**Kick-off: wheeled humanoid for the rental fleet**

Our customer rents robots by the week to warehouses, laboratories and trade fairs. It wants a humanoid upper body (head, torso, two arms with five-finger hands) on a driven, wheeled base. Each unit is configured to order and then passes through many hands. It will be bumped, badly parked and loaded into vans by people who have had an hour's training.

What it has to do:

- Carry 3 kg in each hand over the arm's full reach.
- Move such loads between a shelf at 500 mm and one at 1,500 mm, 200 mm beyond the base's own front edge.
- Drive at 1 m/s on dry indoor floors and climb 1:12 ramps.
- Run for 3 hours on a charge, from a 48 V battery.

Limits:

- No more than 600 mm wide and 900 mm long, for doors and small lifts.
- No more than 1,850 mm high, so that it travels upright in the customer's vans.
- No more than 125 kg, for the vans' tail lifts.
- Nothing loose outside that a passer-by can catch or pull.
- An emergency stop to ISO 13850 that works whatever the software does. Raised arms and the body must not drop when it is pressed.
- The customer's technician changes a hand on site in 15 minutes with hand tools.

We plan 100 units a year. The build cost should stay under 50,000 euros, bought parts included, so tooling has to earn its place.

We are an ordinary mid-sized machine builder with our own assembly, machining and electronics test. Our regular suppliers cover castings, forgings, extrusions, sheet work, springs, mouldings in plastic and rubber, printing, forming, gears, heat treatment, coating, circuit boards and catalogue drive parts.

Please come back with a layout, the loads on every axis, and an honest list of what falls short.

The designer's answer:

**Getting from 500 to 1,500 mm**

The shelves set the skeleton. I give the arm 280 mm from shoulder to elbow, 205 to the wrist, and 219 more to the middle of the palm: 704 mm. With the shoulder at 1,355 mm, a hand at 1,500 mm reaches √(704² − 145²) = 689 mm forward. The base's front is 359 mm ahead of the wheel axle, so that shelf is easy. The low one is not: the shoulder has to come down by more than 400 mm.

A lifting column is the obvious answer. But with the waist lowered by 427 mm, only about 340 mm remains above the base, so the column needs three nested sections whose slides must carry the whole overhang. I choose a folding leg with ankle, knee and hip. It also moves the weight fore and aft, and it uses the same kind of drive as the arms. The shank leans up to 80° back and the knee folds up to 140°. Both links are set back from their axes, so they can close that far. With both at these limits and the hip at 40°, the torso leans 20° forward, the shoulder is at 930 mm, and a hand at 500 mm reaches 268 mm past the bumper.

**Staying upright on a ramp**

Four swivel castors carry the weight, 256 mm ahead of the drive axle and 316 mm behind it. Two driven wheels sit between them. If these were fixed, they would hang in the air at the foot of a 1:12 ramp, by 256 × 316 / 572 / 12 = 11.8 mm. So each runs on two ground guides with ball bushes, 12 mm up and 16 mm down. A spring of 2.4 N/mm, compressed by 50 mm, presses with 120 N, and the wheel's own 3.6 kg adds 35 N.

The floor plate is 10 mm steel and weighs about 26 kg. Aluminium would save 17 kg, but this is the cheapest ballast there is, at the lowest place, and the mass limit allows it. A rubber bumper, bonded under the plate, stands 18 mm proud at both ends and passes knocks into it. Once its lead is unplugged inside, a wheel changes from below: four screws out of a clamp, and it drops through the floor.

**Twenty joints from six sizes**

Twenty joints on 100 robots make 2,000 drives a year. That justifies our own module: a bought strain wave reducer, frameless motor, brake and bearings in turned 6061 housings. Six diameters, from 40 to 120 mm, cover all twenty, and that serves the cost aim more than any other choice. All but the neck's are hollow, because cables outside would be caught and torn off in rental.

With my mass budget, and 3 kg in a level, straight arm, the axes need:

- Shoulder pitch and roll: 3 × 9.81 × 0.704 = 21 N·m for the load, plus 5.2 kg of arm at about 0.35 m, 39 N·m in all. Pitch gives 47 rated. Roll gives 28 rated and 60 peak.
- Upper arm twist and elbow: 12.5 + 2.6 × 9.81 × 0.2 = 17.6 N·m, against 16 rated and 37 peak.
- Forearm twist and wrist pitch: about 8 N·m, against 5.4 and 14. Wrist swing needs about 4.5.
- Waist: next to nothing with the torso upright. With the torso bent level, one loaded arm out to the side and the other hanging empty, about 45 N·m, against 47.
- Neck: at most about 1.2 N·m, against 2.4.
- Knee, at the low shelf with both hands loaded: 51 kg centred 0.43 m ahead of it, 215 N·m, against 178 rated and 400 peak. The hip needs about 110, against 96 and 261.
- Ankle, leaned right back with the leg straight and the arms along the body: I estimate 350 N·m, against 400 peak, still to be tested. The weight is then 350 / (113 × 9.81) = 0.32 m back, over the rear castors, so this pose must be barred.

Larger gears and motors would make every stretched pose continuous, but they add mass all the way down the chain. Save for the barred one, these poses can be driven only for seconds at a time. That misses 3 kg at full reach as a continuous load, and how many seconds the motors stand must be measured. Seven axes an arm rather than six let the elbow move aside while the hand stays still, which matters between shelves.

**Structure**

Ankle, knee and hip are each a milled 6061 drum that holds the module, in a fork with a 75 × 95 mm idler bearing opposite the output, so the reducer's bearing does not take the side load alone. The torso is two identical laser-cut plates, 90 mm apart, with milled blocks and webs between them. The arm's brackets and yokes are milled 7075, and its tubes are turned 6061.

The covers carry none of this load, except that each palm cover holds a thumb motor. There are more than twenty different ones, and at 100 sets a year injection moulds would not pay, so they are sintered in PA12, most with walls of 2 to 2.5 mm, and mostly painted. The two chassis covers are large, shallow shells, so they are thermoformed in ABS over simple tools, with walls that lean inward to release.

**Hands that survive strangers**

Each hand has six small gear motors, one per finger and two for the thumb. A crossed link bends each fingertip, which saves a motor per finger. A motor gives 0.3 N·m. The link turns the tip about 1.1 times as far again as the knuckle, so the pad moves as if on a lever of 36 + 23 × 2.1 = 84 mm and presses with 0.3 / 0.084 = 3.6 N. I therefore expect a pinch between thumb and two fingers to hold only about 1 kg, still to be tested. The full 3 kg lies on the palm or hangs by a handle at the middle joints of four hooked fingers: 29.4 / 4 × 0.036 = 0.26 N·m each, if they share it evenly, which a trial with real handles must show. A slip clutch at 0.7 N·m gives way when someone bends a finger. All eight fingers use the same parts.

**Wiring and stopping**

The trunk climbs inside the leg in four plugged lengths, with a distributor in each drum. Each arm's loom has three lengths, and its 5 mm plugs pass the smallest 6 mm bore. Behind the joints that twist by 170° the cores lie in a coil, so they bend instead of wringing. The head's cables rise between the neck's post and its sleeve. There are no hoses.

The stop button opens two channels of a safety relay, which cuts the drive contactors and the brake supply. The spring-applied brakes then close without any program. The arm's tightest is the shoulder roll, where that holds 0.45 × 120 = 54 N·m against the 39 needed. Two flush release buttons free joints or wheels by hand.

**Assembly and service**

Modules are built and run in first. Then come chassis, leg from the ankle up, waist and torso frame, neck and head, and the arms. The torso shells go on last, when all looms are plugged in. The chassis covers come off with the leg in place. To change a hand, the technician takes off a small dome (two screws), four M3 screws and one plug.

**Check against the brief**

- Width 542 of 600 over the cover's side screws, length 778 of 900 over the bumpers, height 1,675 of 1,850 mm: met.
- Mass about 113 of 125 kg: met on the estimate, to be weighed.
- Shelves: reach met, 268 mm at the low one and about 330 mm at the high one. At the low one knee and hip work above their rating, so only for seconds.
- 3 kg over full reach: met for seconds, missed as a continuous load. It is also missed in a fingertip pinch. A loaded arm or leg that stands still must rest on its brakes. Can every 3 kg load lie on the palm or hang by a handle?
- Speed: 800°/s on a 170 mm wheel is 1.19 m/s. Met on paper.
- Ramp: the travel fits with only 0.1 mm to spare when the castors trail the wrong way. Tolerances can use that up, so the wheel carriers need more room under their spring bridges. Climbing needs a friction of about 0.4 at the wheels, and more at the foot, where the springs relax. To be tested.
- 3 hours: 48 V × 30 Ah allows 480 W on average. To be tested.
- No loose cables outside: missed in small places. On each hand a thin lead crosses the open yoke between wrist and palm, and the thumb's lead shows at its knuckle. Short lengths can also be reached at the elbows and wrists, above the neck's sleeve and in the open middle of the shank. All need a guard.
- Emergency stop: the circuit is there, to be tested. The button sits only 97 mm above the floor, too low for a standing person, and on a black panel instead of a yellow background. I count that as missed until a higher one on yellow is added.
- Nothing drops: not fully met. The neck has no brake, so the head may nod; its pitch module needs one. The fingers have none either and lose their power, so a hand may let go of its load. All six motors need gears that also hold 0.3 N·m without power, in the same case; a sample must show it. With the torso level and loaded arms stretched past the head, the hip needs about 220 N·m and its brake holds 208. The controller must keep out of that pose until the hip has the knee's brake, 2.4 × 160 = 384 N·m, and its gear is checked for the harder stop.
- Hand change in 15 minutes: to be tested.
- Bumps and vans: not shown. The bumpers stand proud only at the ends, so the covers need a trial with side knocks. The model has no lashing points for the van; they must be added.
- Cost: not costed; quotes for all parts, plus our own hours, must come to less than 50,000 euros before release. Shared modules, repeated parts, printed covers and the plain steel floor serve it.

Other weak spots: some poses, most of them with load, would tip the robot, so the controller must limit them, and drive only with the weight within 60 mm of the drive axle. No module has a hard stop of its own, so at the waist, for one, only the software ends the travel. Tipping needs a separate safety controller that reads the joint angles and wheel speeds and opens the safety relay in time. Overtravel needs hard stops, because a joint freed by its release button turns with that relay already open. Neighbouring fingers are 0.2 mm apart; a tolerance sum must show whether they rub, and if so their pitch must grow. The thumb motor has 0.1 mm of play in its printed pocket, so some will need fitting by hand.

None of these changes is in the model yet; all four hold up its release:

1. Set tipping limits, choose the safety controller, add the hard stops.
2. Fit the new brakes and finger motors; test a loaded stop.
3. Place the high stop button, cable guards and lashing points; give the wheels more upward travel.
4. Program resting on brakes; ask about handles.

design.py (build123d, millimetres) builds the pieces and their assembly, and ends with product, the parts list, where each made piece names the folder of its shop programs. Part 1 of 5:

FILE: design.py
"""Wheeled humanoid: chassis, folding leg, waist, torso, head, two seven-axis arms and two five-finger hands."""

import math
from bisect import bisect
from collections import defaultdict
from functools import cache, partial
from itertools import accumulate
from types import SimpleNamespace as Sizes

from build123d import *


# ---------------------------------------------------------------- skeleton
ANKLE_Z, KNEE_Z, HIP_Z, WAIST_Z = 318, 638, 905, 982
SHOULDER_X, SHOULDER_Z = 200, 1355
UPPER_ARM, FOREARM, WRIST, FLANGE_DROP = 280, 205, 87, 65  # shoulder, elbow, wrist pitch, wrist swing, hand flange
NECK_Z, NOD_Z = 1468, 1518  # neck yaw face and head pitch axis

# ---------------------------------------------------------------- shop standards
# Cap screws are class 12.9; they and the set screws take medium thread locker, which is left out
PITCH = {2: 0.4, 2.5: 0.45, 3: 0.5, 4: 0.7, 5: 0.8, 6: 1.0, 8: 1.25}
CLEARANCE = {2: 2.4, 2.5: 2.9, 3: 3.4, 4: 4.5, 5: 5.5, 6: 6.6, 8: 9}
CAP_HEAD = {2: 3.8, 2.5: 4.5, 3: 5.5, 4: 7, 5: 8.5, 6: 10, 8: 13}
COUNTERBORE = {2: 4.3, 2.5: 5, 3: 6.2, 4: 8, 5: 9.5, 6: 11, 8: 14.5}
SCREW_LENGTHS = (3, 4, 5, 6, 8, 10, 12, 14, 16, 18, 20, 22, 25, 30, 35, 40, 45, 50)
TAPPING_D, TAPPING_HEAD, TAPPING_PILOT, TAPPING_LENGTH = 2.9, 5.5, 2.3, 9.5  # screws that hold printed covers together
SLIP = 0.04  # play of a pilot, taken off the shaft
BOND = 0.05  # play of a bonded seat
RETAINED = 0.02  # play of a turned bearing seat that takes retaining compound
HOUSING_PLAY = 0.1  # of a module in its milled seat
SEAT_OVER = {8: 0.005, 12: 0.01, 17: 0.01, 25: 0.01}  # a ground bearing seat over its size: k5, m5
REAMED = 0.02  # a dowel's slip hole over its size
LEAD = 0.4  # lead-in chamfer
WALL, SEAM = 2.5, 0.4  # printed covers and the gap between them
BOARD = 1.6
CABLE_BEND = 3.1  # bend radius in diameters
STEEL = 7.8  # g a cm3
UP = (Align.CENTER, Align.CENTER, Align.MIN)
DOWN = (Align.CENTER, Align.CENTER, Align.MAX)
PX, NX, PY, NY, PZ, NZ = (1, 0, 0), (-1, 0, 0), (0, 1, 0), (0, -1, 0), (0, 0, 1), (0, 0, -1)
SIDES = (1, -1)
SLAB_PLANES = {"x": (Plane.YZ, PX), "y": (Plane.XZ, PY), "z": (Plane.XY, PZ)}


def polar(radius, angle):
    return radius * math.cos(math.radians(angle)), radius * math.sin(math.radians(angle))


def circle_of(pcd, count, start=None):
    """Evenly spaced points; they straddle the x axis unless a start angle is given."""
    return [polar(pcd / 2, k * 360 / count + (180 / count if start is None else start)) for k in range(count)]


# ---------------------------------------------------------------- joint modules
# A module's origin is the middle of its output face, and z points out of it.
# The tail is all that sits behind the motor: brake, encoder rings, servo board and cover. Neighbouring sizes share one.
# grip is the interference of the hubs on the rotor shaft; leads and coil are where the motor's and the brake's wires meet the board.
# sensors are the radii of the output's Hall sensor, over the rim of its magnet, and of the motor's optical one, over the middle of its code track.
# seal closes the gear round the cable tube; ohms is the brake's coil; guard is a wall between the code ring and the motor's leads, where they pass close.
# magnet is the diameter and length of the output's ring. XS has no way through it: its output sensor lies on the axis, over a disc.
TAILS = {
    "XS": Sizes(name="XS", d=29, bore=0, tube=5, bearing=(8, 12, 3.5), grip=0.02, brake=0, guard=True, room=3.4, screw=2, pcd=20, socket=10,
                sensors=(0, 4.6), track=2.4, seal=(9, 2), core=0.4, lead_hole=0.85, leads=[(-6.9, -4.8), (0.2, -9), (-3.2, -9)]),
    "S": Sizes(name="S", d=39.5, bore=6, tube=8, bearing=(12, 18, 4), grip=0.02, brake=6.5, ohms=600, guard=True, room=4.4, screw=2, pcd=30, socket=14,
               sensors=(6.7, 9), magnet=(14, 1.5), track=2.4, seal=(15, 3), coil=(11.2, 7), core=0.6, lead_hole=0.85, leads=[(-8.7, -8.3), (2.5, 12.4), (-8.7, -11.8)]),
    "M": Sizes(name="M", d=54.5, bore=10, tube=12, bearing=(17, 26, 5), grip=0.03, brake=8, ohms=330, guard=False, room=4.9, screw=2.5, pcd=43, socket=18,
               sensors=(8.7, 11.2), magnet=(17.5, 3), track=3, seal=(18, 3), coil=(-17, -9), core=1, lead_hole=1.6, leads=[(4.2, -18.3), (-4.1, 19.3), (-13.1, 8.1)]),
    "L": Sizes(name="L", d=73.5, bore=18, tube=20, bearing=(25, 37, 7), grip=0.04, brake=10, ohms=200, guard=False, room=6.4, screw=3, pcd=61, socket=24,
               sensors=(12.7, 15.4), magnet=(25, 6), track=3, seal=(26, 4), coil=(-27, -9), core=1.2, lead_hole=1.75, leads=[(-17.1, 11.5), (-1, 28.2), (-11.2, -19.8)]),
}
TAIL_WALL, TAIL_LAP, SENSOR_ROOM, MAGNET, MAGNET_SEAT, BOSS_FLOOR = 1.5, 1.5, 3.5, 1.8, 2.5, 2
RING_FACE, RING_GAP = 2, 0.5  # how far the magnet ring stands out of the brake, and its gap to the rotor shaft's end
PILOT_HEIGHT, NOSE_SETBACK, PLATE_RIM, SHOULDER_LENGTH, LIP = 1.5, 1, 2, 1.5, 1
BRAKE_PILOT, BRAKE_SCREW_ANGLE, PILLAR_THREAD = 0.8, 20, 5.5
GUARD_GAP, GUARD_WALL, GUARD_CHANNEL = 0.5, 0.8, 0.9
TUBE_HEAD, SEAL_BITE = 1, 0.15  # of the cable tube's head over its shank; how far the inner seal's lip is spread, as a share of its section
FLEX_HUB, FLEX_BORE = 1.6, {8: 9, 14: 13, 17: 17, 20: 20, 25: 26, 32: 30}  # the flexspline's hub: its thickness, and its bore by gear size


def shaft_end(t):
    """How far the rotor shaft reaches behind the housing."""
    return t.brake + RING_FACE - t.magnet[1] - RING_GAP if t.brake else MAGNET_SEAT


def module(d, tail, nose, flange, mount, output, gear, motor, housing, rating, brake=None, cup=0):
    """nose: diameter, length. flange: the reducer's and the housing's thickness. mount: circle, screw, count.
    output: diameter, bearing width, pilot, circle, screw, count, dowel. gear: size, ratio.
    motor: diameter, stack, end winding, air gap diameter, rotor bore, N m. rating: rated and peak, the gear's or 70 % of the motor's through it, whichever is less.
    brake: its name, and N m; 
    The gears are of the flat type with a short cup, unless cup makes it so much longer."""
    m = Sizes(d=d, name=f"{d} long" if cup else d, tail=TAILS[tail], housing=housing, bearing=TAILS[tail].bearing, brake=brake, cup=cup)
    (m.nose, m.nose_length), (m.flange, m.housing_flange), (m.pcd, m.screw, m.screws), (m.size, m.ratio) = nose, flange, mount, gear
    m.out, m.out_width, m.pilot, m.out_pcd, m.out_screw, m.out_screws, m.dowel = output
    (m.motor, m.stack, m.winding, m.air, m.rotor_bore, m.torque), (m.rated, m.peak) = motor, rating
    m.nose_length += cup
    m.teeth = 2.54 * m.size  # pitch diameter
    m.plate = m.motor + 4
    m.z_gear = -m.nose_length - m.flange
    m.z_seal = -m.out_width - cup - 1.9 - m.tail.seal[1]
    m.z_seat = m.z_gear - m.housing_flange
    m.z_stack = m.z_gear - m.bearing[2] - SHOULDER_LENGTH - m.stack
    m.z_floor = m.z_stack - m.winding - 0.5
    m.z_tail = m.z_floor - m.bearing[2] - LIP
    m.z_shaft = m.z_tail - shaft_end(m.tail)
    m.z_board = m.z_tail - (m.tail.brake or MAGNET_SEAT) - SENSOR_ROOM - BOARD
    m.z_end = m.z_board - m.tail.room - TAIL_WALL
    m.mount_points, m.out_points = circle_of(m.pcd, m.screws), circle_of(m.out_pcd, m.out_screws)
    m.own_points, m.dowel_point = circle_of(m.pcd, 2, 0), [(-m.out_pcd / 2, 0)]
    m.flat = module(d, tail, nose, flange, mount, output, gear, motor, housing, rating) if cup else m  # whose motor it shares
    return m


M40 = module(40, "XS", (30, 10), (4, 3), (35, 2, 4), (22, 6, 9, 16, 2, 4, 2), (8, 100), (25, 6, 2.5, 14, 10.5, 0.04), 29.5, (2.4, 4.8))
M52 = module(52, "S", (40, 12), (5, 3), (46, 2.5, 6), (30, 7, 13, 22, 3, 4, 2), (14, 100), (36, 7, 2.5, 22, 15, 0.12), 40, (5.4, 14), ("S", 0.12))
M70 = module(70, "M", (56, 14), (6, 4), (63, 3, 6), (44, 8, 20, 34, 4, 6, 3), (17, 120), (50, 8, 4, 35, 26, 0.25), 55, (16, 37), ("M 70", 0.25))
M80 = module(80, "M", (65, 16), (7, 4), (73, 3, 8), (52, 9, 20, 40, 4, 6, 3), (20, 120), (60, 10, 4, 43, 33, 0.5), 65, (28, 60), ("M", 0.45))
M90 = module(90, "L", (73, 19), (8, 5), (82, 4, 8), (60, 11, 30, 48, 6, 4, 4), (25, 120), (70, 10, 4, 51, 40, 0.75), 74, (47, 110), ("L 90", 0.6))
SIZE_32 = 120, "L", (99, 22), (10, 6), (109, 5, 12), (80, 13, 30, 62, 8, 10, 5), (32, 160), (85, 15, 4, 63, 51, 1.6), 92
M120 = module(*SIZE_32, (96, 261), ("L 120", 1.3))  # hip
M120_LONG = module(*SIZE_32, (178, 400), ("L", 2.4), cup=18)  # ankle and knee

# ---------------------------------------------------------------- chassis
CHASSIS_HALF_WIDTH, CHASSIS_APEX, CHASSIS_BOW = 270, 362, 13  # the ends are two lines at this angle, rounded into a bow
CHASSIS_END_R, CHASSIS_CORNER_R = 800, 105
CHASSIS_MIDDLE = 30  # behind the leg, since the ankle leans backward
CHASSIS_BACK = CHASSIS_APEX + 2 * CHASSIS_MIDDLE
CHASSIS_ROWS = [(68.5, 0, 0), (152, 4, 9), (161, 7, 12.5), (168, 12, 19), (197, 47, 50), (200, 55, 58)]  # height, inset at the sides, inset at the ends
COVER_WALL, COVER_TOP, COVER_DRAFT = 3.7, 200, 3
RECESS_Y, RECESS_R, RECESS_HALF = -331, 1200, 121
TROUGHS = [(-180, 200, 49, 0.105, 0.12, 0.36), (-285, 189, 36, 0.56, 0.2, 0.27)]  # round the lidar and in front of it: y, z, half width; slopes of fall, taper and banks
SCOOP, SCOOP_SLOPES = (202, -150), (0.82, 0.27, 0.5)  # its tip; outward, forward, backward
HATCH, HATCH_R, HATCH_T = ((-200, 200), (-175, 160)), 35, 4
FLOOR_Z, FLOOR_T, FLOOR_INSET = 68, 10, 5.3
FLOOR_TOP = FLOOR_Z + FLOOR_T
SKIRT_T, SKIRT_WIDTH, SKIRT_INSET = 20, (24, 16), 3  # its width under the chassis, at the sides and at the ends
BUMPER_PROUD, BUMPER_FOOT = 18, (105, -292)  # it stands out at the ends, ahead of the stop button; half width and edge of its wide middle
BLOCK_AT, BLOCK_SIZE, BLOCK_SCREW = (238, 150), (40, 24), (3.9, 19)  # the rear cover's blocks
SIDE_SCREW_Y, SIDE_SCREW_Z, SIDE_SCREW_LENGTH = (-12, 12), 14, 13  # on each block
RAIL_AT, RAIL_LENGTH, RAIL_HALF, RAIL_FOOT = (252, 10), 150, 10, 10  # the front cover's rails
PANEL_Y, PANEL_HALF, PANEL_T, PANEL_TOP, PANEL_FOOT, PANEL_SCREW_X = -320, 117, 2, 140, 26, (63, 105)
WINDOW_HALF, WINDOW_TOP, WINDOW_R = 114, 120, 5
BUTTON_Z, BUTTON_PITCH, BUTTON_HOLE, BUTTON_THREAD = 97, 42, 22.3, 22  # 22 mm panel holes, IEC 60947-5-1
LIDAR_Y, LIDAR_D, LIDAR_TOP, LIDAR_GAP, LIDAR_SCREWS = -272, 43, 228, 1.5, [(-14, 0), (14, 0)]
LIDAR_BASE, LIDAR_BASE_TOP, LIDAR_BASE_SCREW = 54, 188, 21.5
LIDAR_POST_Y, LIDAR_POST_D = LIDAR_Y, 12
RANGER_AT, RANGER_SIZE, RANGER_TOP = (110, -280), (24, 18), 198
CHARGE_Y, CHARGE_Z, CHARGE_D, CHARGE_FLANGE = 387, 105, 30, (27, 3)  # the bracket's face, and the hole in the cover
CHARGE_BRACKET, CHARGE_SCREWS = (30, 124), [(x, CHARGE_Y - 17) for x in (-22, 22)]  # half width, top
WHEEL_D, WHEEL_X, WHEEL_AXLE, WHEEL_FLAT, WHEEL_LEAD = 170, (185, 235), 16, 7, 8
WHEEL_DROOP, WHEEL_TRAVEL = 16, 12  # the foot and the crest of a 1:12 ramp ask 12 mm
BALL_BUSH = Sizes(shaft=12, d=21, length=57, span=46, groove=1.3, root=20)  # linear ball bush LM12L
CARRIER_X, CARRIER_HALF, CARRIER_TOWER, GUIDE_Y = (148, 182), 56, 28, 42
CARRIER_FOOT, CARRIER_SADDLE, CARRIER_EARS = 22, 107, FLOOR_TOP + WHEEL_DROOP
CLAMP_T, CLAMP_GAP, CLAMP_SCREWS = 10, 0.5, (9, 15)  # the plate that holds the axle from below
LEAD_NOTCH, LEAD_RISE_X, LEAD_LOOP_Z = (104, 14), 118, 170  # end and half width of the floor plate's notch, in which the hub motor's lead rides up and down
CARRIER_TOP = CARRIER_EARS + 2 + BALL_BUSH.length
SPRING_BRIDGE, GUIDE_SEAT, GUIDE_D = (CARRIER_TOP + WHEEL_TRAVEL, 187), 6, BALL_BUSH.shaft - 0.01
SPRING = Sizes(outer=29, wire=2.5, coils=9, free=125, seats=(104, 179))
CASTOR_X, CASTOR_Y = 175, 286  # from the chassis' middle, as far out as they swivel
CASTOR_POINTS = [(a * CASTOR_X, CHASSIS_MIDDLE + b * CASTOR_Y) for a in SIDES for b in SIDES]
CASTOR = Sizes(d=50, width=22, plate=60, holes=46, sheet=2.5, trail=20, hub=26, axle=6, race=42, race_height=7)
POST_D, POST_POINTS = 30, [(x, y) for x in (-138, 138) for y in (-145, 115)]
FOOT, FOOT_T, BATTERY_LUGS = 14, 3, (15, 100)  # fixing lugs of the bought electrical units
# name: size, place on the floor plate, what is bought, grams, finish
CHASSIS_UNITS = {
    "Battery": ((216, 240, 110), (0, 168), "lithium-ion battery 48 V 30 Ah, 60 A, with protection board and thermistor; charge port with 20 A fuse, switched by the charger's pilot", 11000, "#23427a plastic"),
    "Wheel controller": ((130, 80, 36), (20, -10), "two-axis hub motor servo controller 48 V, 2 x 15 A, 24 V logic, separate brake supply, CAN, RS-485, inputs, with inertial sensor", 520, "black paint"),
    "Contactor unit": ((110, 50, 62), (-45, -105), "twin DC contactor 48 V 80 A, 24 V coils, with precharge resistor and fuse block 60, 40, 30, 10, 7.5 and 5 A", 640, "black plastic"),
    "Safety relay": ((24, 96, 84), (70, -130), "two-channel safety relay 24 V, 4 NO and 2 NC contacts, 6 A at 48 V DC", 210, "yellow plastic"),
    "Brake supply": ((56, 90, 44), (190, -162), "DC UPS 48 V 5 A with 20 Wh buffer battery, protection board and thermistor", 480, "black paint"),
    "Logic converter": ((100, 56, 30), (-40, -185), "DC/DC converter 48 V to 24 V, 120 W", 280, "aluminium"),
    "Brake chopper": ((44, 90, 28), (-180, -150), "shunt regulator 56 V with braking resistor 200 W", 220, "aluminium"),
    "Network switch": ((50, 44, 22), (0, -243), "Ethernet switch, 5 ports, 24 V 2 W", 70, "black paint"),
}

# ---------------------------------------------------------------- leg
DECK, DECK_T = ((-155, 155), (-165, 135)), 14
DECK_TOP = COVER_TOP + DECK_T
DRUM_R, HIP_DRUM_R, DRUM_RECESS, DRUM_BLEND = 70, 65, M120.d + 1, 10.5
ANKLE_HALF, KNEE_HALF, HIP_HALF, CHEEK_GAP, HIP_GAP = 75, 62, 48, 1, 6
DRUM_SEAT = 28
DRUM_FACET, DRUM_SLOT = (187, 209), (10, 44, 7, -30)  # angles of the flat; x, length, width and height of its slot
IDLER, IDLER_HOLLOW = (75, 95, 10), 64  # its inner ring floats on the spigot, so a fork's width puts no thrust into the bearings
ANKLE_LID, ANKLE_LID_PCD = (84, 2, 5), 74  # diameter, thickness and depth of its recess
TRUNK_TEE, TEE_PITCH, TEE_SOCKET = (20, 36, 9), 8, (6.5, 3)
# The trunk is four strands: two power cores, a cable for logic supply and CAN, and an Ethernet cable. They lie flat in grooves, and two by two in holes
TRUNK_CORE, TRUNK_SIGNAL, TRUNK_Y, TRUNK_WIDE, TRUNK_DEEP, TRUNK_HOLE, GROMMET = 4.4, 4, 14, 18, 6, 14, (19, 28)
BIG_DOWEL, SMALL_DOWEL = (6, 16), (4, 10)  # they locate the flat joints of leg and torso
ANKLE_CHEEK_T, ANKLE_FOOT, ANKLE_SCREW_Y, ANKLE_DOWEL_Y = 22, 17, (-120, -40, 45, 105), (-90, 80)
TIE_DEPTH, TIE_WALL, TIE_HEIGHT, TIE_ARCH, TIE_SCREW_X = 95, 12, 25, (70, 8), 45
LEG_FRONT, SHANK_BACK, THIGH_BACK = -22, 50, 70  # the links lie behind the axes, so that they fold to 140 degrees
LEG_HALF, SIDE_T, SHANK_WINDOW, SHANK_WALL = 75, 12, 36, 8
SHANK_FOOT, SHANK_TIE = 75, (212, 235)  # above the ankle axis
PRONG, PRONG_LEAD, PRONG_ROWS, PRONG_HOLE_X, SHANK_TIE_Y = 60, 1, (15, 45), -50, (-4, 32)
KNEE_CAP, KNEE_CAP_PCD = (125, 106, 7), 92
THIGH_FOOT, THIGH_TIE, THIGH_TAPER, THIGH_POST = 68, 82, (78, 96), 53  # above the knee axis
THIGH_WINDOW, THIGH_SCREWS = ((2, 46), (108, 168)), [(-19, -4), (-1, -4), (-19, 48), (19, 48)]  # the front pair stands behind the module's recess
KNEE_HOLE, HIP_SLOT, KNEE_DOWELS, HIP_DOWEL_Y = (-33, 37), (-38.5, 18), [(-45, 56), (45, 56)], 23
THIGH_TUBE, THIGH_TUBE_Y, TUBE_SEAT = (86, 90), 24, 2
TUBE_END_PLAY = 0.5  # so that the hip drum bears on the frame and not on the tube
HIP_FOOT, HIP_SCREW_X, HIP_SCREW_Y, HIP_SCREW_GRIP = (-72, -42), 64, (-11, 57), 4  # below the hip axis
HIP_CHEEK_R, BRIDGE_T, BRIDGE_HALF, BRIDGE_SCREW_Y, BRIDGE_DOWEL_Y = 41, 10, 35, 22, 31
HOOD_SIDE = [(-76, -35, 14), (39, -35, 30), (39, 80.5, 3), (-76, 80.5, 46)]  # y, z about the hip axis
HOOD_FRONT, HOOD_PLAN = [(91, -40), (91, 53, 12), (66, 82)], [(92, -77, 24), (92, 40, 14)]
HOOD_NOTCH, HOOD_SEAM, HOOD_POSTS = 32, [(53, 32), (55, 56), (63, 80)], [(-79, 22), (79, 22)]
COLLAR_D, COLLAR_TOP = 135, 108

# ---------------------------------------------------------------- torso
# rows: height, half width, front, back, fullness
TORSO_ROWS = [(1015, 90, -69, 67, 3.6), (1045, 102, -74, 70, 3.4), (1086, 116, -80, 72, 3.2), (1128, 125, -85, 75, 3), (1171, 133, -89, 78, 3), (1213, 139, -93, 82, 3), (1255, 144, -96, 85, 3),
              (1295, 148, -96, 86, 3), (1340, 146, -88, 82, 3), (1380, 136, -73, 71, 3), (1402, 118, -58, 58, 3), (1410, 88, -48, 48, 2.8), (1418, 44, -38, 38, 2.3)]
TORSO_WALL, TORSO_OPENING, TORSO_SEAM = 2, (58, 57), 1023
ARMHOLE, ARMHOLE_RIM = [(152, 1286), (133, 1318), (116, 1339), (104, 1364), (99, 1392), (100, 1428)], 6
BIB_RIB_X, BIB_RIB_T, BIB_RIB_FOOT = 30, 3, (-84, 1325)
BIB = [(46, 1317), (90, 1394), (160, 1394), (160, 1440)]
BIB_NOTCH = [(28, 1410), (37, 1420)]  # in front of the neck
# light strips and panel lines in the front view: points, width
BIB_LIGHT, FLANK_LIGHT = ([(43, 1322), (87, 1399)], 6), ([(97, 1200), (138, 1276)], 3)
BELLY_LIGHT = ([(-38, 1097), (-32, 1108), (-21, 1114), (21, 1114), (32, 1108), (38, 1097)], 3)
BREAST_LIGHT = ([(41, 1306), (27, 1282), (21, 1277), (-21, 1277), (-27, 1282), (-41, 1306)], 2)
PANEL_LINES = [[(96, 1197), (91, 1170), (89, 1120), (89, 1030)], [(39, 1094), (66, 1027)]]
LINE_WIDTH, LINE_DEPTH, LIGHT_DEPTH = 1.8, 0.9, 6
TORSO_POSTS, BACK_SCREWS, BIB_SCREWS = [(x * s, z) for s in SIDES for x, z in ((84, 1062), (126, 1222))], [(x * s, z) for s in SIDES for x, z in ((62, 1100), (84, 1235))], [(-45, 1372), (45, 1372)]
VENTS, VENT_SIZE = (1070, 1079, 1088, 1246, 1255, 1264, 1273, 1282), (64, 4)
FRAME_HALF, FRAME_T = 45, 5
FRAME_OUTLINE = [(54, 1014), (54, 1024), (70, 1042, 10), (96, 1200, 30), (96, 1388, 5)]
FRAME_WINDOWS = [((-46, 46), (1040, 1096)), ((-34, 34), (1135, 1205)), ((-70, 70), (1306, 1358))]
WEB_X, WEB_Z, WEB_SCREWS, WEB_STILE, WEB_WINDOWS = (67, 75), (1085, 1291), (1096, 1188, 1280), 18, [(1107, 1177), (1199, 1269)]
BASE_HALF, BASE_T, BASE_SCREWS = 54, 14, (-46, -30, 30, 46)
BASE_DOWEL_X, WEB_DOWEL_Z, SHOULDER_DOWEL_Z, NECK_DOWEL_X = (-38, 38), (1110, 1266), (-24, 12), (-8, 8)
SHOULDER_PLATE, SHOULDER_PLATE_Z, SHOULDER_SCREWS, COLLAR_SCREWS = (82, 96), (-60, 36), (-52, 26), [(-38, -38), (38, -38)]
SHOULDER_COLLAR, COLLAR_BORE, BALL_CLEAR = ((106, 132), (92, 143)), 100, 110  # diameter and end of each step
NECK_PLATE, NECK_PLATE_Z, NECK_SCREWS, NECK_NOTCH = 26, (1374, 1388), (-18, 18), (21, 9)
SLEEVE_D, SLEEVE_TOP, SLEEVE_LUG = 62, 1484, 37
COMPUTER, COMPUTER_Z, COMPUTER_HOLES = (112, 112, 52), 1170, 50  # VESA 100
CONVERTER, CONVERTER_Z = (70, 40, 24), 1116
CHEST_BOARD, CHEST_BOARD_Z, CHEST_BOARD_HOLES, STANDOFF = (100, 92), 1170, (45, 41), 5
SOCKET_PEGS = [(x, -41.3) for x in (-18.5, -31.5, 30)]
SOCKET_Y = 62  # where the cables leave the chest board
FAN, FAN_Z, FAN_HOLES = (60, 15), 1264, 25  # 60 mm fan

# ---------------------------------------------------------------- head
HEAD_ROWS = [(1457, 9, -81, -71, 2, -76), (1465, 22, -86, -42, 2, -66), (1480, 38, -89, 8, 2.1, -42), (1506, 56, -92, 50, 2.2, -20), (1532, 72, -93, 74, 2.3, -8), (1575, 79, -92, 92, 2.3, 0),
             (1612, 80, -87, 92, 2.3, 0), (1636, 70, -75, 80, 2.2, 0), (1654, 55, -58, 63, 2.1, 0), (1666, 36, -38, 42, 2, 0), (1672, 19, -20, 22, 2, 0), (1674, 6, -6, 7, 2, 0)]
CROWN_LINE, HEAD_SPLIT = [(0, 1578), (30, 1579, 22), (44, 1596, 20), (53, 1625, 14), (72, 1635), (100, 1635), (100, 1700)], 6
NECK_OPENING, NECK_OPENING_HALF = [(-38, 1505), (-73, 1462), (-73, 1440), (90, 1440), (90, 1480), (40, 1530)], 33
SENSOR_SLOT, SENSOR_Z = (31, 8), 1593
NOD_X, NOD_CHEEK_T, NOD_CHEEK_R, NECK_RING_T, NECK_FOOT = 34, 6, 14, 8, (13, 5)
SHELF, SHELF_Z, SHELF_SCREW_Y = ((-40, 40), (-81, 45)), (1575, 1581), 8
SHELF_HOLE, SHELF_HOLE_D = (-27, -40), 14  # for the camera's cable with its plug
CROWN_POSTS, VISOR_POSTS, SKULL_SCREWS = [(-24, 28), (24, 28)], [(-56, 1550), (56, 1550)], (-12, 12)
CAMERA, CAMERA_Y, CAMERA_SCREWS, SPEAKER, SPEAKER_Y = (42, 23, 23), -74, [(-10, 0), (10, 0)], (40, 12), -12  # 4.5 mm behind the slot, its 87 x 58 degrees are free
CAMERA_WINDOW_Y, CAMERA_WINDOW_T = -87, 2

# ---------------------------------------------------------------- arm: x points outward; each group is measured from its joint's centre
J1_FACE, J2_FACE, J3_FACE = -56, 33, -68
YOKE_FOOT, YOKE_FOOT_T, YOKE_RING_T, BALL_POSTS, BALL_PEG = (28, 33), 8, 17, [(-38, -27), (-38, 27)], 6.2
BALL_R, BALL_X, BALL_NECK, BALL_EDGE, BALL_BACK = 54, -5, (-67, 50), [(-52, 56), (-66, 5), (-30, -56)], 31.5
BRACKET_R, BRACKET_T, BRACKET_FLOOR, CAP_SCREWS = 38, 15, 7, [(-22, 13), (22, 13)]
BRACKET_HAUNCH, BRACKET_GRIP, CAP_RISE, BALL_RELIEF = (12, -51, 6.5), 4, 13, (-30, 15, -37)  # where the haunch under the ball leaves the floor and meets the leg, and its blend
ARM_WAY, SHOULDER_WAY = (5, 4.5), 9  # width and depth of a cable groove, and its width above the elbow
# windows: half width, then each one's ends. tee: the loom's distributor on the floor. coil: radius, turns, top and bottom of the loom's service coil
UPPER_TUBE = Sizes(m=M70, face=J3_FACE, flange=11, wide=60, step=-142, narrow=54, end=-210, floor=6, screw=4, points=[(x, y) for x in (-12, -2) for y in (-14, 14)], cable=(-20.5, 7.5),
                   windows=(9, (-145, -117), (-200, -176)), tee=(16, 16, 20), coil=(18, 4, -137, -178))
FORE_TUBE = Sizes(m=M52, face=-75, flange=9, wide=45, step=-140, narrow=44, end=-165, floor=5, screw=3, points=[(x, y) for x in (-7.5, 2.5) for y in (-10, 10)], cable=(-16, 6.6),
                  windows=(8, (-157, -115)), tee=(14, 12, 9), coil=(13.5, 3, -132.5, -147))
TUBE_WALL, TUBE_SPIGOT, TEE_X, LOOM_PLUG = 2.5, (5, 3), -3, 5
UPPER_LOOM, FORE_LOOM, SHOULDER_COIL = 2.4, 1.8, (18, 3, -143, -168)  # loose cores in a braid, as thick as they lie in a groove; the coil behind the shoulder pitch module
J4_FACE, J6_FACE, J7_FACE = 27, 27, -29
ELBOW_INNER, ELBOW_NECK = -17, [(11, 25), (11, 39, 6), (20, 58), (20, 70)]
ROOT_R, ROOT_Y, ROOT_T, ROOT_FLOOR, ROOT_DISC, ROOT_SCREW = 22.5, (-12, 21), 7, 12, 16, (24, -58)
ROOT_STEP, ROOT_BLEND = (19, -41), 4.2  # below the elbow module's nose it is twice as thick
WRIST_RING, WRIST_NECK, WRIST_CUP, WRIST_SOCKET = (-12, -19), [(14, 15), (14, 40)], (46, -30.5), ((-27.5, -21), (-8, 8))
WRIST_CHEEK_R, WRIST_CHEEK_HALF, WRIST_CHEEK_END, WRIST_CHEEK_T, WRIST_SCREW_Z, WRIST_SCREW_Y, WRIST_DOWEL_Z = 22, 14, -47, 6, -41, 8, -34
IDLER_CHEEK, IDLER_CAP = (-31, -35), (40, -38)
BLOCK_TOP, BLOCK_NECK, BLOCK_BACK, BLOCK_WAIST = -31, -52, 10, 17
HAND_YOKE, HAND_YOKE_T, HAND_YOKE_FLOOR, HAND_YOKE_BACK = (20, 19), 6, 10, 20
HAND_SOCKET, HAND_SOCKET_Z = (6, 6, 9), -50  # in the yoke's slot, under the dome
FLANGE_PCD, FLANGE_PILOT, FLANGE_DOWEL = 31.5, 20, 5  # the joint between yoke and palm
DOME, DOME_Z, DOME_SCREWS = (38, 52, 10), -37, [(-8, -42), (8, -42)]
UPPER_ROWS = [(-248, 32, -14, 33, 4), (-225, 32.5, -24, 34, 3.6), (-203, 34.5, -34, 35, 3), (-172, 38, -39, 39, 2.6), (-140, 42.5, -42, 42, 2.4), (-69, 42, -42, 42, 2.4)]
ROOT_ROWS = [(-75, 38, -32.5, 34, 3.2), (-54, 38, -23, 34, 3.6), (-33, 38, -13.5, 34, 4)]
FORE_ROWS = [(-177, 32, -30, 30, 3.6), (-158, 35.5, -32, 32, 3.2), (-135, 38, -33, 33, 2.9), (-81, 38, -33, 33, 2.9)]
WRIST_ROWS = [(-123, 31, -28, 32, 4.5), (-100, 32, -28, 32, 4.5), (-55, 33, -28, 31, 4.5), (-29, 32, -28, 30, 4.5)]
ELBOW_STRAP, WRIST_STRAP, STRAP_T = (38, 17), (29, 19), 2.2  # radius, half width
UPPER_POSTS, ROOT_POSTS, FORE_POSTS, WRIST_POSTS = [(-35.5, -122), (35.5, -122)], [(-25, -60), (9, -55)], [(-30, -118), (30, -118)], [(-23, -113), (23, -113)]
ARM_LIGHT, ARM_LIGHT_BACK, LED_STRIP = (12, -206, -98), (-30.5, -38.5), (8, 90, 1.5)
LUG, LUG_Z, SEAM_RING = (24, 39), -108, 64

# ---------------------------------------------------------------- hand: measured from the flange
PALM_BACK, PALM_INNER, PALM_HALF, PALM_TOP, PALM_END = [(21, 0), (24.5, -25), (19, -59)], 4, 39, ((-16, 21), 17, 7), -59
PALM_COVER = [(4, -7.2), (-9.7, -7.2, 2), (-9.5, -51, 16), (-1, -59, 2), (4, -59)]
PALM_SCREW_Z, PALM_POCKET, HAND_BOARD, HAND_BOARD_HOLES = -37, 14, (64, 18), [(-28.5, 0), (28.5, 0)]
HAND_SOCKETS, HAND_PLUG = [(-26.6, 6.2), (-8.5, 6.2), (9.5, 6.2), (26.6, 6.2), (-17.6, 6.2), (-20.5, -6.2)], (-1.6, -4.9)  # on the board: four fingers and the thumb's two motors; the arm's loom
HAND_BOARD_Z, PALM_CORNER, PALM_PILOT = -19.5, 12, 2
PALM_HOLE, PALM_HOLE_D = (-2, 0), 8  # for the cable
KNUCKLE, FINGER_PITCH, FINGER_SHIFT, FINGER_POSE, FINGER_RANGE = (10, -67), 19, -2.8, (3, 13, 17, 21), 70
GRIP_POINT = (-15, 0, KNUCKLE[1])  # the middle of what the hand holds
FINGERS = ("index", "middle", "ring", "little")
# A 12 x 10 planetary gear motor with two M2 holes: half thickness, half width, length. Its round head holds a bevel stage and a slip clutch on a D shaft
FINGER_MOTOR, MOTOR_HEAD, FINGER_SHAFT, FINGER_FLAT, MOTOR_HOLES, MOTOR_THREAD = (6, 5, 36), 15, 4, 1.5, [(-3.3, 11.3), (3.3, 11.3)], 3
PHALANX, FINGERTIP, FINGER_HALF, FINGER_PIN, FINGER_PLAY = 36, 38, 7.5, 2, 0.25
PIN_LENGTH, PIN_RIDGES, PIN_PLAY, TIP_TAPER, TIP_HINGE_R = 14, 0.05, 0.1, 2, 5
PAD, PAD_AT, THUMB_PAD, THUMB_PAD_AT = (17, 10, 1), 23, (9, 10, 1), 13.5  # rubber; its middle, from the last joint
# Across a finger lie the phalanx' cheek, the gearbox, a steel cheek, the link, and the lug of the knuckle frame
TONGUE, CHEEK_Y, LINK_Y, LUG_Y = (-4.2, 0), (5.25, 7.25), (7.45, 8.95), (9.15, 11.3)
CHEEK_R, CHEEK_SCREWS_AT, CHEEK_GRIP, LINK_WIDTH, LINK_PIN = 6, (12.5, 18), 10, 5.4, 3
FRAME_STEP, FRAME_WAIST, FRAME_SCREW, FRAME_END = 8.3, (-3.5, 14.5), 19, 22.5  # along the motor from the knuckle
CRANK, ROCKER, TIP_REST = (4.4, 145), (3.6, 54), 6  # radius and angle of the link's two pins; the tip's bend on a straight finger
THUMB_AXIS, THUMB_Z, THUMB_REACH, THUMB_LEAN, THUMB_SHAFT = (-3.5, -27), (-22, -10), 24, 18, 13
THUMB_PIVOT, THUMB_PIVOT_SEAT, THUMB_BRIDGE = 14, 4.5, 5  # length of the dowel that carries the thumb from above, its seat, and the metal beyond it
THUMB, THUMB_TIP, THUMB_TAPER, THUMB_SWING = 46, 19, 0.5, (-18, 85)  # the last joint lies behind the motor, 10 further out
THUMB_SLEEVE, THUMB_BLEND, THUMB_CHANNEL = ((-9, 9.5), (-39.5, -8.5)), 1.5, (1.6, 5, 2)  # the channel for the motor's lead: depth, width, and the room behind the motor
THUMB_CRANK, THUMB_ROCKER, THUMB_CURL = (4.4, 0), (3.6, 140), 24  # radius and angle of its link's two pins, and the tip's bend as drawn


# ================================================================ modelling helpers
def frame(origin, z, x=None):
    """A place whose z axis points along z."""
    return Location(Plane(origin, x_dir=x or (PY if abs(z[0]) > 0.9 else PX), z_dir=z))


def corners(x, y):
    return [(a * x, b * y) for a in SIDES for b in SIDES]


def both_sides(half):
    """An outline that is symmetric about its second axis, from its right half."""
    return [*half, *((-p[0], *p[1:]) for p in reversed(half) if p[0])]


def outline(points, plane=Plane.XY):
    """A face through (x, y) or (x, y, corner radius)."""
    with BuildSketch(plane, mode=Mode.PRIVATE) as sketch:
        area = sum(a[0] * b[1] - a[1] * b[0] for a, b in zip(points, [*points[1:], points[0]]))
        Polygon(*[p[:2] for p in (points if area > 0 else points[::-1])], align=None)
        for p in points:
            if len(p) > 2 and p[2]:
                fillet(sketch.vertices().sort_by_distance((*p[:2], 0))[0], p[2])
    return sketch.sketch


def profile(points):
    """Half section of a round piece through (diameter, z) or (diameter, z, chamfer)."""
    flat, out = [Vector(p[0] / 2, p[1]) for p in points], []
    for k, p in enumerate(points):
        near = (flat[k - 1], flat[(k + 1) % len(flat)])
        out += [flat[k] + (q - flat[k]).normalized() * p[2] for q in near] if len(p) > 2 else [flat[k]]
    return outline([(p.X, p.Y) for p in out], Plane.XZ)


def ring(bore, outside, z0, z1, edge=0.0):
    return profile([(d, z, edge) if edge and d else (d, z) for d, z in ((bore, z0), (outside, z0), (outside, z1), (bore, z1))])


def slab(points, axis, start, end, mode=Mode.ADD):
    """Extrudes an outline along "x" (points are y, z), "y" (x, z) or "z" (x, y) from start to end."""
    plane, way = SLAB_PLANES[axis]
    return extrude(outline(points, plane.offset(start * plane.z_dir.dot(Vector(way)))), end - start, dir=way, mode=mode)


def lobe(d, points, axis, start, end, radius, centre=(0, 0)):
    """Like slab, for a disc joined to an outline; where they meet there is room for the cutter."""
    plane, way = SLAB_PLANES[axis]
    with BuildSketch(mode=Mode.PRIVATE) as sketch:
        add(outline(points))
        with Locations(centre):
            Circle(d / 2)
        ends = [v for edge in sketch.edges().filter_by(GeomType.LINE) for v in edge.vertices()]
        fillet([v for v in ends if abs(math.dist((v.X, v.Y), centre) - d / 2) < 1e-4], radius)
    return extrude(plane.offset(start * plane.z_dir.dot(Vector(way))) * sketch.sketch, end - start, dir=way)


def block(x, y, z, mode=Mode.ADD):
    """A box between two values on each axis."""
    with Locations(tuple(sum(v) / 2 for v in (x, y, z))):
        return Box(*(abs(v[1] - v[0]) for v in (x, y, z)), mode=mode)


def rectangle(u, v, radius=0):
    return [(u[0], v[0], radius), (u[1], v[0], radius), (u[1], v[1], radius), (u[0], v[1], radius)]


def boss(place, d, height, points=((0, 0),), mode=Mode.ADD):
    """Cylinders that stand on a face."""
    with Locations(*[place * Pos(*p) for p in points]):
        return Cylinder(d / 2, height, align=UP, mode=mode)


def holes(place, d, depth, points=((0, 0),)):
    """Holes that go into a face."""
    with Locations(*[place * Pos(*p) for p in points]):
        Cylinder(d / 2, depth, align=DOWN, mode=Mode.SUBTRACT)


def bore(place, d, depth, points=((0, 0),)):
    """Seats with a lead-in chamfer."""
    holes(place, d, depth, points)
    with Locations(*[place * Pos(*p) for p in points]):
        Cone(d / 2, d / 2 + LEAD, LEAD, align=DOWN, mode=Mode.SUBTRACT)


def tapped(place, d, points=((0, 0),), depth=None):
    holes(place, d, depth or 2 * d + 3.5 * PITCH[d], points)


def screw_holes(place, d, depth, points=((0, 0),), sunk=0):
    holes(place, CLEARANCE[d], depth, points)
    if sunk:
        holes(place, COUNTERBORE[d], sunk, points)


def dowel_holes(place, size, points):
    """Reamed holes for half of a dowel."""
    holes(place, size[0] + REAMED, size[1] / 2 + 1, points)


def turned(*sections):
    with BuildPart(mode=Mode.PRIVATE) as part:
        for section in sections:
            revolve(section, Axis.Z)
    return part.part


def other_hand(make):
    """The same piece for the robot's right side."""
    with BuildPart() as piece:
        add(make())
        mirror(about=Plane.YZ, mode=Mode.REPLACE)
    return piece.part


# ================================================================ standard parts
def make_cap_screw(d, length):
    head, tip = CAP_HEAD[d], 0.12 * d
    with BuildPart() as screw:
        revolve(profile([(0, -length), (d, -length, tip), (d, 0), (head, 0), (head, d, 0.08 * d), (0, d)]), Axis.Z)
        with BuildSketch(Plane.XY.offset(d)):
            RegularPolygon(0.4 * d, 6, major_radius=False)
        extrude(amount=-0.55 * d, mode=Mode.SUBTRACT)
    return screw.part


def make_tapping_screw(d, length):
    head, tall = TAPPING_HEAD * d / TAPPING_D, 0.8 * d
    with BuildPart() as screw:
        revolve(profile([(0, -length), (0.2 * d, -length), (d, tall - length), (d, 0), (head, 0), (head, tall, 1), (0, tall)]), Axis.Z)
        block((-d / 2, d / 2), (-0.35, 0.35), (tall / 2, tall), Mode.SUBTRACT)
        block((-0.35, 0.35), (-d / 2, d / 2), (tall / 2, tall), Mode.SUBTRACT)
    return screw.part


def make_dowel(d, length):
    return turned(ring(0, d, 0, length, 0.1 * d))


def make_cable_bush(hole, length):
    """Origin: under its lip."""
    bore_d = hole - 1.7
    return turned(ring(bore_d, hole - 2 * BOND, -length, 0), ring(bore_d, hole + 2, 0, 0.8))


def bearing_split(size):
    return size[0] + 0.32 * (size[1] - size[0])


def raceway(size, d):
    """The groove by which the balls keep the two rings in line, from a diameter inward."""
    root = d - 0.1 * (size[1] - size[0])
    return [(at, share * size[2]) for at, share in ((d, 0.32), (root, 0.4), (root, 0.6), (d, 0.68))]


def make_bearing_inner_ring(size):
    return turned(profile([(size[0], 0, 0.3), (bearing_split(size), 0), *raceway(size, bearing_split(size)), (bearing_split(size), size[2]), (size[0], size[2], 0.3)]))

def make_bearing_outer_ring(size):
    inside = bearing_split(size) + 0.3  # with its balls and seals
    return turned(profile([(inside, 0.2), (size[1] - 2.4, 0.2), (size[1] - 2.4, 0), (size[1], 0, 0.3), (size[1], size[2], 0.3), (size[1] - 2.4, size[2]), (size[1] - 2.4, size[2] - 0.2), (inside, size[2] - 0.2),
                           *raceway(size, inside)[::-1]]))


# ================================================================ bill of materials and order of assembly
makers, pieces, places = {}, {}, defaultdict(list)
bodies, joins, joints, couples, drives, loops, stops, springs, cables, tools = defaultdict(list), [], [], [], [], [], [], [], [], []
ALU, STRONG_ALU, NYLON = "aluminium 6061-T6", "aluminium 7075-T6", "PA12"
GREY, LIGHT, CYAN = "#a4a5a7 paint", "#cfd0d2 paint", "#6fe6f2 plastic"
SLATE, GRAPHITE, BLACK = "#5c5c5e anodised", "#3b3b3d anodised", "#1d1d1f anodised"


def made(name, make, material, finish, **more):
    makers[name], pieces[name] = make, {"folder": name.lower().replace(" ", "_"), "material": material, "finish": finish, **more}
    return name


def bought(name, make, sold_as, **more):
    makers[name], pieces[name] = make, {"bought": sold_as, **more}
    return name


def threads_in(place, d, depth, points=((0, 0),)):
    return [{"male": False, "d": d, "pitch": PITCH[d], "from": tuple((place * Pos(*p, 0)).position), "to": tuple((place * Pos(*p, -depth)).position)} for p in points]


def way_of(place, local=PZ):
    return tuple(round(v, 6) for v in (place * Pos(*local)).position - place.position)


def copy_of(name, place, body):
    places[name].append(place)
    bodies[body].append(f"{name}-{len(places[name])}")
    return bodies[body][-1]


def copies(name):
    shape = makers[name]()
    return [place * shape for place in places[name]]


class Bench:
    """What is put together in one place, step by step."""

    def __init__(self, name):
        self.name, self.steps = name, []

    def step(self, names, way=None, travel=60):
        self.steps.append({"put": list(names), **({"from": way, "travel": travel} if way and self.steps else {})})
        return names

    def put(self, name, place, body, way=None, travel=60, join=None):
        (copy,) = self.step([copy_of(name, place, body)], way, travel)
        if join:
            joins.append([copy, *join])
        return copy

    def unit(self, parts, place, way=None, travel=60):
        """The parts of one bought unit, each (name, body)."""
        return self.step([copy_of(name, place, body) for name, body in parts], way, travel)

    def take(self, other, way=None, travel=60):
        self.steps.append({"group": other.name, "steps": other.steps})
        self.steps.append({"put": ["@" + other.name], **({"from": way, "travel": travel} if way else {})})

    def screws(self, place, d, grip, body, points=((0, 0),), engaged=None, travel=None):
        """Cap screws whose heads bear on a face, through grip of plain hole."""
        length = max(v for v in SCREW_LENGTHS if v <= grip + (engaged or 2 * d) + 1e-6)
        name = bought(f"Screw M{d}x{length}", partial(make_cap_screw, d, length), f"ISO4762 M{d}x{length}", finish="blackened steel")
        return self.step([copy_of(name, place * Pos(*p), body) for p in points], way_of(place), travel or length + 2)

    def dowels(self, place, size, points, body, holder):
        """Dowels that stand half out of a face."""
        name = bought("Dowel {}x{}".format(*size), partial(make_dowel, *size), "ISO2338 {}x{}".format(*size))
        pins = self.step([copy_of(name, place * Pos(*p, -size[1] / 2), body) for p in points], way_of(place), size[1])
        joins.extend([pin, holder, "glue"] for pin in pins)

    def tapping_screws(self, where, body, d=TAPPING_D, length=TAPPING_LENGTH):
        name = bought(f"Cover screw {d}x{length}", partial(make_tapping_screw, d, length), f"TAPPING {d}x{length}", finish="blackened steel")
        return self.step([copy_of(name, place, body) for place in where], way_of(where[0]), length + 2)


def fit_cable_bush(bench, place, hole, length, holder, body):
    name = bought(f"Cable bush {hole}", partial(make_cable_bush, hole, length), f"cable bush for a {hole} mm hole, {length:g} long", material="PA6", finish="black plastic", grams=round(0.003 * hole * (length + 2), 2))
    bench.put(name, place, body, way_of(place), length + 1, (holder, "glue"))


def bearing(size):
    """Names of the inner and the outer ring."""
    label, sold_as = "x".join(map(str, size)), "sealed ball bearing {} x {} x {}, 2RS".format(*size)
    grams = 4.4e-3 * (size[1] ** 2 - size[0] ** 2) * size[2]
    return (bought(f"Bearing {label} inner ring", partial(make_bearing_inner_ring, size), sold_as, material="bearing steel", finish="bright steel", grams=round(0.35 * grams, 1)),
            bought(f"Bearing {label} outer ring", partial(make_bearing_outer_ring, size), sold_as, material="bearing steel", finish="bright steel", grams=round(0.65 * grams, 1)))


def hinge(name, on, moves, at, axis, span=None, **more):
    joints.append({"name": name, "type": "hinge", "on": on, "moves": moves, "at": tuple(at), "axis": axis, **({"range": span} if span else {}), **more})


# ================================================================ sculpted covers
def section(z, half, front, back, n, mid, side):
    """The outline at one height; n is 2 for an ellipse and more for a fuller one. side keeps its front (-1) or its back (1)."""
    edges = []
    for depth in (back - mid, front - mid):
        turns = [k * math.pi / 400 for k in range(401)]
        fine = [Vector(half * math.copysign(abs(math.cos(t)) ** (2 / n), math.cos(t)), mid + depth * (abs(math.sin(t)) ** (2 / n) if 0 < k < 400 else 0), z) for k, t in enumerate(turns)]
        run = [0, *accumulate((b - a).length for a, b in zip(fine, fine[1:]))]
        spots = [(bisect(run, s := run[-1] * k / 12) - 1, s) for k in range(1, 12)]
        points = [fine[0], *(fine[i] + (fine[i + 1] - fine[i]) * ((s - run[i]) / (run[i + 1] - run[i])) for i, s in spots), fine[-1]]
        ways = [Vector(0, math.copysign(run[-1] / 12, way * depth), 0) for way in (1, -1)]
        edges.append(Edge.make_spline(points, ways, parameters=list(range(13)), scale=False))
    return Wire([edges[side < 0], Edge.make_line((-half, mid, z), (half, mid, z))] if side else edges)


def evenly(rows):
    """Rows at even steps, on curves that pass through the given ones and never overshoot them."""
    steps = [math.hypot(b[0] - a[0], max(abs(v - u) for u, v in zip(a[1:4], b[1:4]))) for a, b in zip(rows, rows[1:])]
    rates = [[(v - u) / h for u, v in zip(a, b)] for a, b, h in zip(rows, rows[1:], steps)]
    slopes = [rates[0], *([2 * p * q / (p + q) if p * q > 0 else 0 for p, q in zip(a, b)] for a, b in zip(rates, rates[1:])), rates[-1]]
    out, count = [], min(max(round(sum(steps) / 15), 8), 32)
    for i in range(count):
        s, k = i * sum(steps) / (count - 1), 0
        while k < len(steps) - 1 and s > steps[k]:
            s, k = s - steps[k], k + 1
        t, h = s / steps[k], steps[k]
        out.append([(1 + 2 * t) * (1 - t) ** 2 * a + t * (1 - t) ** 2 * h * p + t * t * (3 - 2 * t) * b + t * t * (t - 1) * h * q for a, b, p, q in zip(rows[k], rows[k + 1], slopes[k], slopes[k + 1])])
    return out


@cache
def lofted(rows, wall, side, shut):
    rows = [[*r[:5], r[5] if len(r) > 5 else 0] for r in rows]
    if wall:
        near = [(rows[max(k - 1, 0)], rows[min(k + 1, len(rows) - 1)]) for k in range(len(rows))]
        rows = [[r[0], *(r[i] + way * wall * math.hypot(1, (b[i] - a[i]) / (b[0] - a[0])) for i, way in ((1, -1), (2, 1), (3, -1))), *r[4:]] for r, (a, b) in zip(rows, near)]
        rows = [r for r in rows if r[1] > 2 and r[2] + 2 < r[5] < r[3] - 2]
        rows[0][0] += wall if shut[0] else -1
        rows[-1][0] += -wall if shut[1] else 1
    return Solid.make_loft([section(*r[:5], r[5] - side * bool(wall), side) for r in evenly(rows)])


def skin(rows, wall=0.0, side=0, shut=(False, False)):
    """A smooth body through rows; with a wall, the room inside it, which is open or shut at the bottom and the top."""
    return lofted(tuple(rows), wall, side, shut if wall else None)


def along_y(y, way=PY):
    """A face square to y on which points are given as (x, z)."""
    return frame((0, y, 0), way, PX)


def on_y(points, way=PY):
    return [(x, -z * way[1]) for x, z in points]


def stroke(points, width):
    """A line of the front view, carried through the front of the robot."""
    with BuildPart(mode=Mode.PRIVATE) as cutter:
        with BuildSketch(Plane.XZ):
            for a, b in zip(points, points[1:]):
                with Locations(((a[0] + b[0]) / 2, (a[1] + b[1]) / 2)):
                    SlotCenterToCenter(math.dist(a, b), width, rotation=math.degrees(math.atan2(b[1] - a[1], b[0] - a[0])))
        extrude(amount=130)
    return cutter.part


def flipped(points):
    return [(-p[0], *p[1:]) for p in points]


def trimmed_bosses(within, place, d, points, length=130):
    """Bosses that run from a face out to a cover's wall."""
    with BuildPart(mode=Mode.PRIVATE) as bosses:
        boss(place, d, length, points)
        add(within, mode=Mode.INTERSECT)
    return bosses.part


def joining_posts(within, side, points, y=0):
    """Posts by which the rear half (side 1) is screwed to the front half."""
    way = (0, side, 0)
    face, spots = along_y(y, way), on_y(points, way)
    add(trimmed_bosses(within, face, 8.4 if side > 0 else 7, spots))
    if side > 0:
        boss(face, TAPPING_D + 0.4, WALL, spots, Mode.SUBTRACT)
        boss(face * Pos(0, 0, WALL), TAPPING_HEAD + 0.6, 130, spots, Mode.SUBTRACT)
    else:
        boss(face, TAPPING_PILOT, TAPPING_LENGTH - WALL + 1.5, spots, Mode.SUBTRACT)


def fixing_bosses(within, y, points, d=3, saddle=0):
    """Bosses by which a rear cover is screwed to the frame's face at y; saddle is the diameter of a round frame."""
    add(trimmed_bosses(within, along_y(y - bool(saddle)), COUNTERBORE[d] + 3, on_y(points)))
    if saddle:
        boss(level(points[0][1] - d - 3), saddle, 2 * d + 6, mode=Mode.SUBTRACT)
    boss(along_y(y - 1), CLEARANCE[d], 130, on_y(points), Mode.SUBTRACT)
    boss(along_y(y + WALL), COUNTERBORE[d], 130, on_y(points), Mode.SUBTRACT)


def along_x(x, way=PX):
    """A face square to x on which points are given as (y, z)."""
    return frame((x, 0, 0), way, PY)


def on_x(points, way=PX):
    return [(y, z * way[0]) for y, z in points]


# ================================================================ joint module
def level(z, way=PZ):
    return frame((0, 0, z), way, PX)


def tail_points(t):
    return circle_of(t.pcd, 3)


def brake_points(t):
    return circle_of(t.pcd, 3, BRAKE_SCREW_ANGLE)


def brake_pilot(t):
    return t.bearing[1] + 1


def lead_radius(t):
    """Where the motor's leads pass the housing's floor and the brake."""
    return t.pcd / 2 - 0.5


def tail_inside(t):
    """Diameter of the brake and the servo board."""
    return t.d - 2 * TAIL_WALL - 1


def shaft_seat(t):
    return t.bearing[0] + SEAT_OVER[t.bearing[0]]


def hub_bore(t):
    return shaft_seat(t) - t.grip


def roller_track(m, play):
    """The crossed rollers' square section, from its front corner to its rear corner."""
    middle, half = -(m.out_width + 3) / 2, min((m.out_width - 4) / 2, (m.nose - m.out) / 2 - 2)
    base = m.out + (0.6 if play else 0)
    return [(base, middle + half), (m.out + 2 * half + (0.6 if play else 0), middle), (base, middle - half)]


def make_circular_spline(m):
    """Toothed ring, nose and the output bearing's outer race."""
    front, race = -NOSE_SETBACK, m.out + 0.6
    with BuildPart() as spline:
        revolve(profile([(m.out + 4, front), (m.nose, front, LEAD), (m.nose, -m.nose_length), (m.d, -m.nose_length, LEAD), (m.d, m.z_gear, LEAD), (m.plate, m.z_gear), (m.plate, m.z_gear + LIP),
                         (m.teeth + 0.2, m.z_gear + LIP), (m.teeth + 0.2, -m.nose_length), (m.teeth + 1.6, -m.nose_length), (m.teeth + 1.6, -m.out_width - 0.4), (race, -m.out_width - 0.4),
                         *roller_track(m, True)[::-1], (race, -3), (m.out + 4, -3)]), Axis.Z)
        screw_holes(level(-m.nose_length), m.screw, m.flange, m.mount_points + m.own_points)
    return spline.part


def make_output_bearing(m):
    """Inner race with its rollers; its face is the output flange, with pilot and dowel. A spigot at its back centres the flexspline, stops the cable tube and takes the press's anvil."""
    inside, way, spigot, back = m.tail.tube + TUBE_HEAD, m.tail.tube + 0.2, FLEX_BORE[m.size] - SLIP, -m.out_width
    with BuildPart() as race:
        revolve(profile([(inside, PILOT_HEIGHT), (m.pilot - SLIP, PILOT_HEIGHT, LEAD), (m.pilot - SLIP, 0), (m.out, 0, LEAD), *roller_track(m, False), (m.out, back),
                         (spigot, back), (spigot, back - FLEX_HUB), (way, back - FLEX_HUB), (way, back), (inside, back)]), Axis.Z)
        holes(level(0), m.out_screw, m.out_width - 0.5, m.out_points)
        boss(level(0), m.dowel, PILOT_HEIGHT + 0.5, m.dowel_point)
    return race.part


def make_lip_seal(m):
    return turned(profile([(m.out + 4, -NOSE_SETBACK), (m.out + 4, -3), (m.out + 2.4, -3), (m.out + 2.4, -1.8), (m.out + 0.1, -2.4), (m.out + 0.1, -1.6), (m.out + 1, -NOSE_SETBACK)]))


def make_flexspline(m):
    top, mouth, hub, inside = -m.out_width, m.z_gear + LIP + 0.5, 0.6 * m.teeth, FLEX_BORE[m.size]
    return turned(profile([(inside, top), (hub, top), (hub, top - 0.6), (m.teeth, top - 0.6), (m.teeth, mouth), (m.teeth - 1.2, mouth), (m.teeth - 1.2, top - 1.2), (hub, top - 1.2), (hub, top - FLEX_HUB), (inside, top - FLEX_HUB)]))


def generator_top(m):
    return -m.nose_length + 0.2 * m.flange


def make_wave_generator(m):
    """Its hub runs on into the cup, and carries the inner seal."""
    seat, hub, mouth, (seal, wide) = hub_bore(m.tail), bearing_split(m.bearing), m.z_gear + LIP + 0.5, m.tail.seal
    return turned(profile([(seat, m.z_seal), (seal, m.z_seal), (seal, m.z_seal + wide), (seal + 3, m.z_seal + wide), (seal + 3, generator_top(m)), (m.teeth - 1.4, generator_top(m), 0.3),
                           (m.teeth - 1.4, mouth, 0.3), (hub, mouth), (hub, m.z_gear), (seat, m.z_gear, 0.3)]))


def make_inner_seal(m):
    """Runs on the cable tube, so that no grease gets down the hollow shaft to the brake."""
    (d, wide), tube, z = m.tail.seal, m.tail.tube, m.z_seal
    lip = tube - SEAL_BITE * (d - tube)
    return turned(profile([(tube + 1, z), (d, z), (d, z + wide), (d - 1.2, z + wide), (d - 1.2, z + 0.8), (tube + 1.6, z + 0.8), (tube + 0.6, z + wide - 0.3), (lip, z + wide - 0.7)]))


def make_motor_housing(m):
    t, lap, inside = m.tail, m.tail.d - 2 * TAIL_WALL - 0.4, m.bearing[1] - 2
    pilot, end = brake_pilot(t) - SLIP, m.z_tail - BRAKE_PILOT
    rear = [(pilot, m.z_tail), (pilot, end, 0.3), (inside, end)] if t.brake else [(inside, m.z_tail)]
    with BuildPart() as housing:
        revolve(profile([(m.plate, m.z_gear, LEAD), (m.d, m.z_gear, LEAD), (m.d, m.z_seat, LEAD), (m.housing - HOUSING_PLAY, m.z_seat), (m.housing - HOUSING_PLAY, m.z_tail + TAIL_LAP, LEAD), (lap, m.z_tail + TAIL_LAP), (lap, m.z_tail, 0.3),
                         *rear, (inside, m.z_tail + LIP), (m.bearing[1] + RETAINED, m.z_tail + LIP), (m.bearing[1] + RETAINED, m.z_floor, 0.3), (m.motor - 2, m.z_floor), (m.motor - 2, m.z_stack),
                         (m.motor + BOND, m.z_stack), (m.motor + BOND, m.z_gear - PLATE_RIM, 0.3), (m.plate, m.z_gear - PLATE_RIM)]), Axis.Z)
        screw_holes(level(m.z_gear), m.screw, m.housing_flange, m.mount_points)
        tapped(level(m.z_gear), m.screw, m.own_points, m.housing_flange)
        tapped(level(m.z_tail, NZ), t.screw, brake_points(t) if t.brake else tail_points(t), m.z_floor - m.z_tail)
        holes(level(m.z_tail, NZ), t.screw + 0.4, m.z_floor - m.z_tail, [(lead_radius(t), 0)])
    return housing.part


def make_lead_sleeve(m):
    return turned(ring(m.tail.screw - 0.1, m.tail.screw + 0.35, m.z_tail, m.z_floor))


def make_bearing_plate(m):
    """Carries the front bearing, and centres the reducer on the housing."""
    d, hub, back = m.bearing[1], m.bearing[1] + min(4, m.air - m.bearing[1] + 0.6), m.z_gear - m.bearing[2]
    with BuildPart() as plate:
        revolve(profile([(d - 2, m.z_gear + LIP), (m.plate - SLIP, m.z_gear + LIP, LEAD), (m.plate - SLIP, m.z_gear - PLATE_RIM, LEAD), (hub, m.z_gear - PLATE_RIM), (hub, back), (d + RETAINED, back, 0.3), (d + RETAINED, m.z_gear), (d - 2, m.z_gear)]), Axis.Z)
    return plate.part


def shaft_nose(m):
    return m.z_seal - 0.1


def make_rotor_shaft(m):
    d, collar, inside, seat = shaft_seat(m.tail), round(bearing_split(m.bearing) - 0.1, 1), m.tail.tube + 1, m.rotor_bore - 0.03
    front, nose = m.z_gear - m.bearing[2], shaft_nose(m)
    with BuildPart() as shaft:
        revolve(profile([(inside, nose), (d, nose, 0.3), (d, front), (collar, front), (collar, m.z_stack + m.stack), (seat, m.z_stack + m.stack, 0.2), (seat, m.z_stack), (m.rotor_bore + 2, m.z_stack),
                         (m.rotor_bore + 2, m.z_stack - SHOULDER_LENGTH), (collar, m.z_stack - SHOULDER_LENGTH), (collar, m.z_floor), (d, m.z_floor), (d, m.z_shaft, 0.3), (inside, m.z_shaft)]), Axis.Z)
    return shaft.part
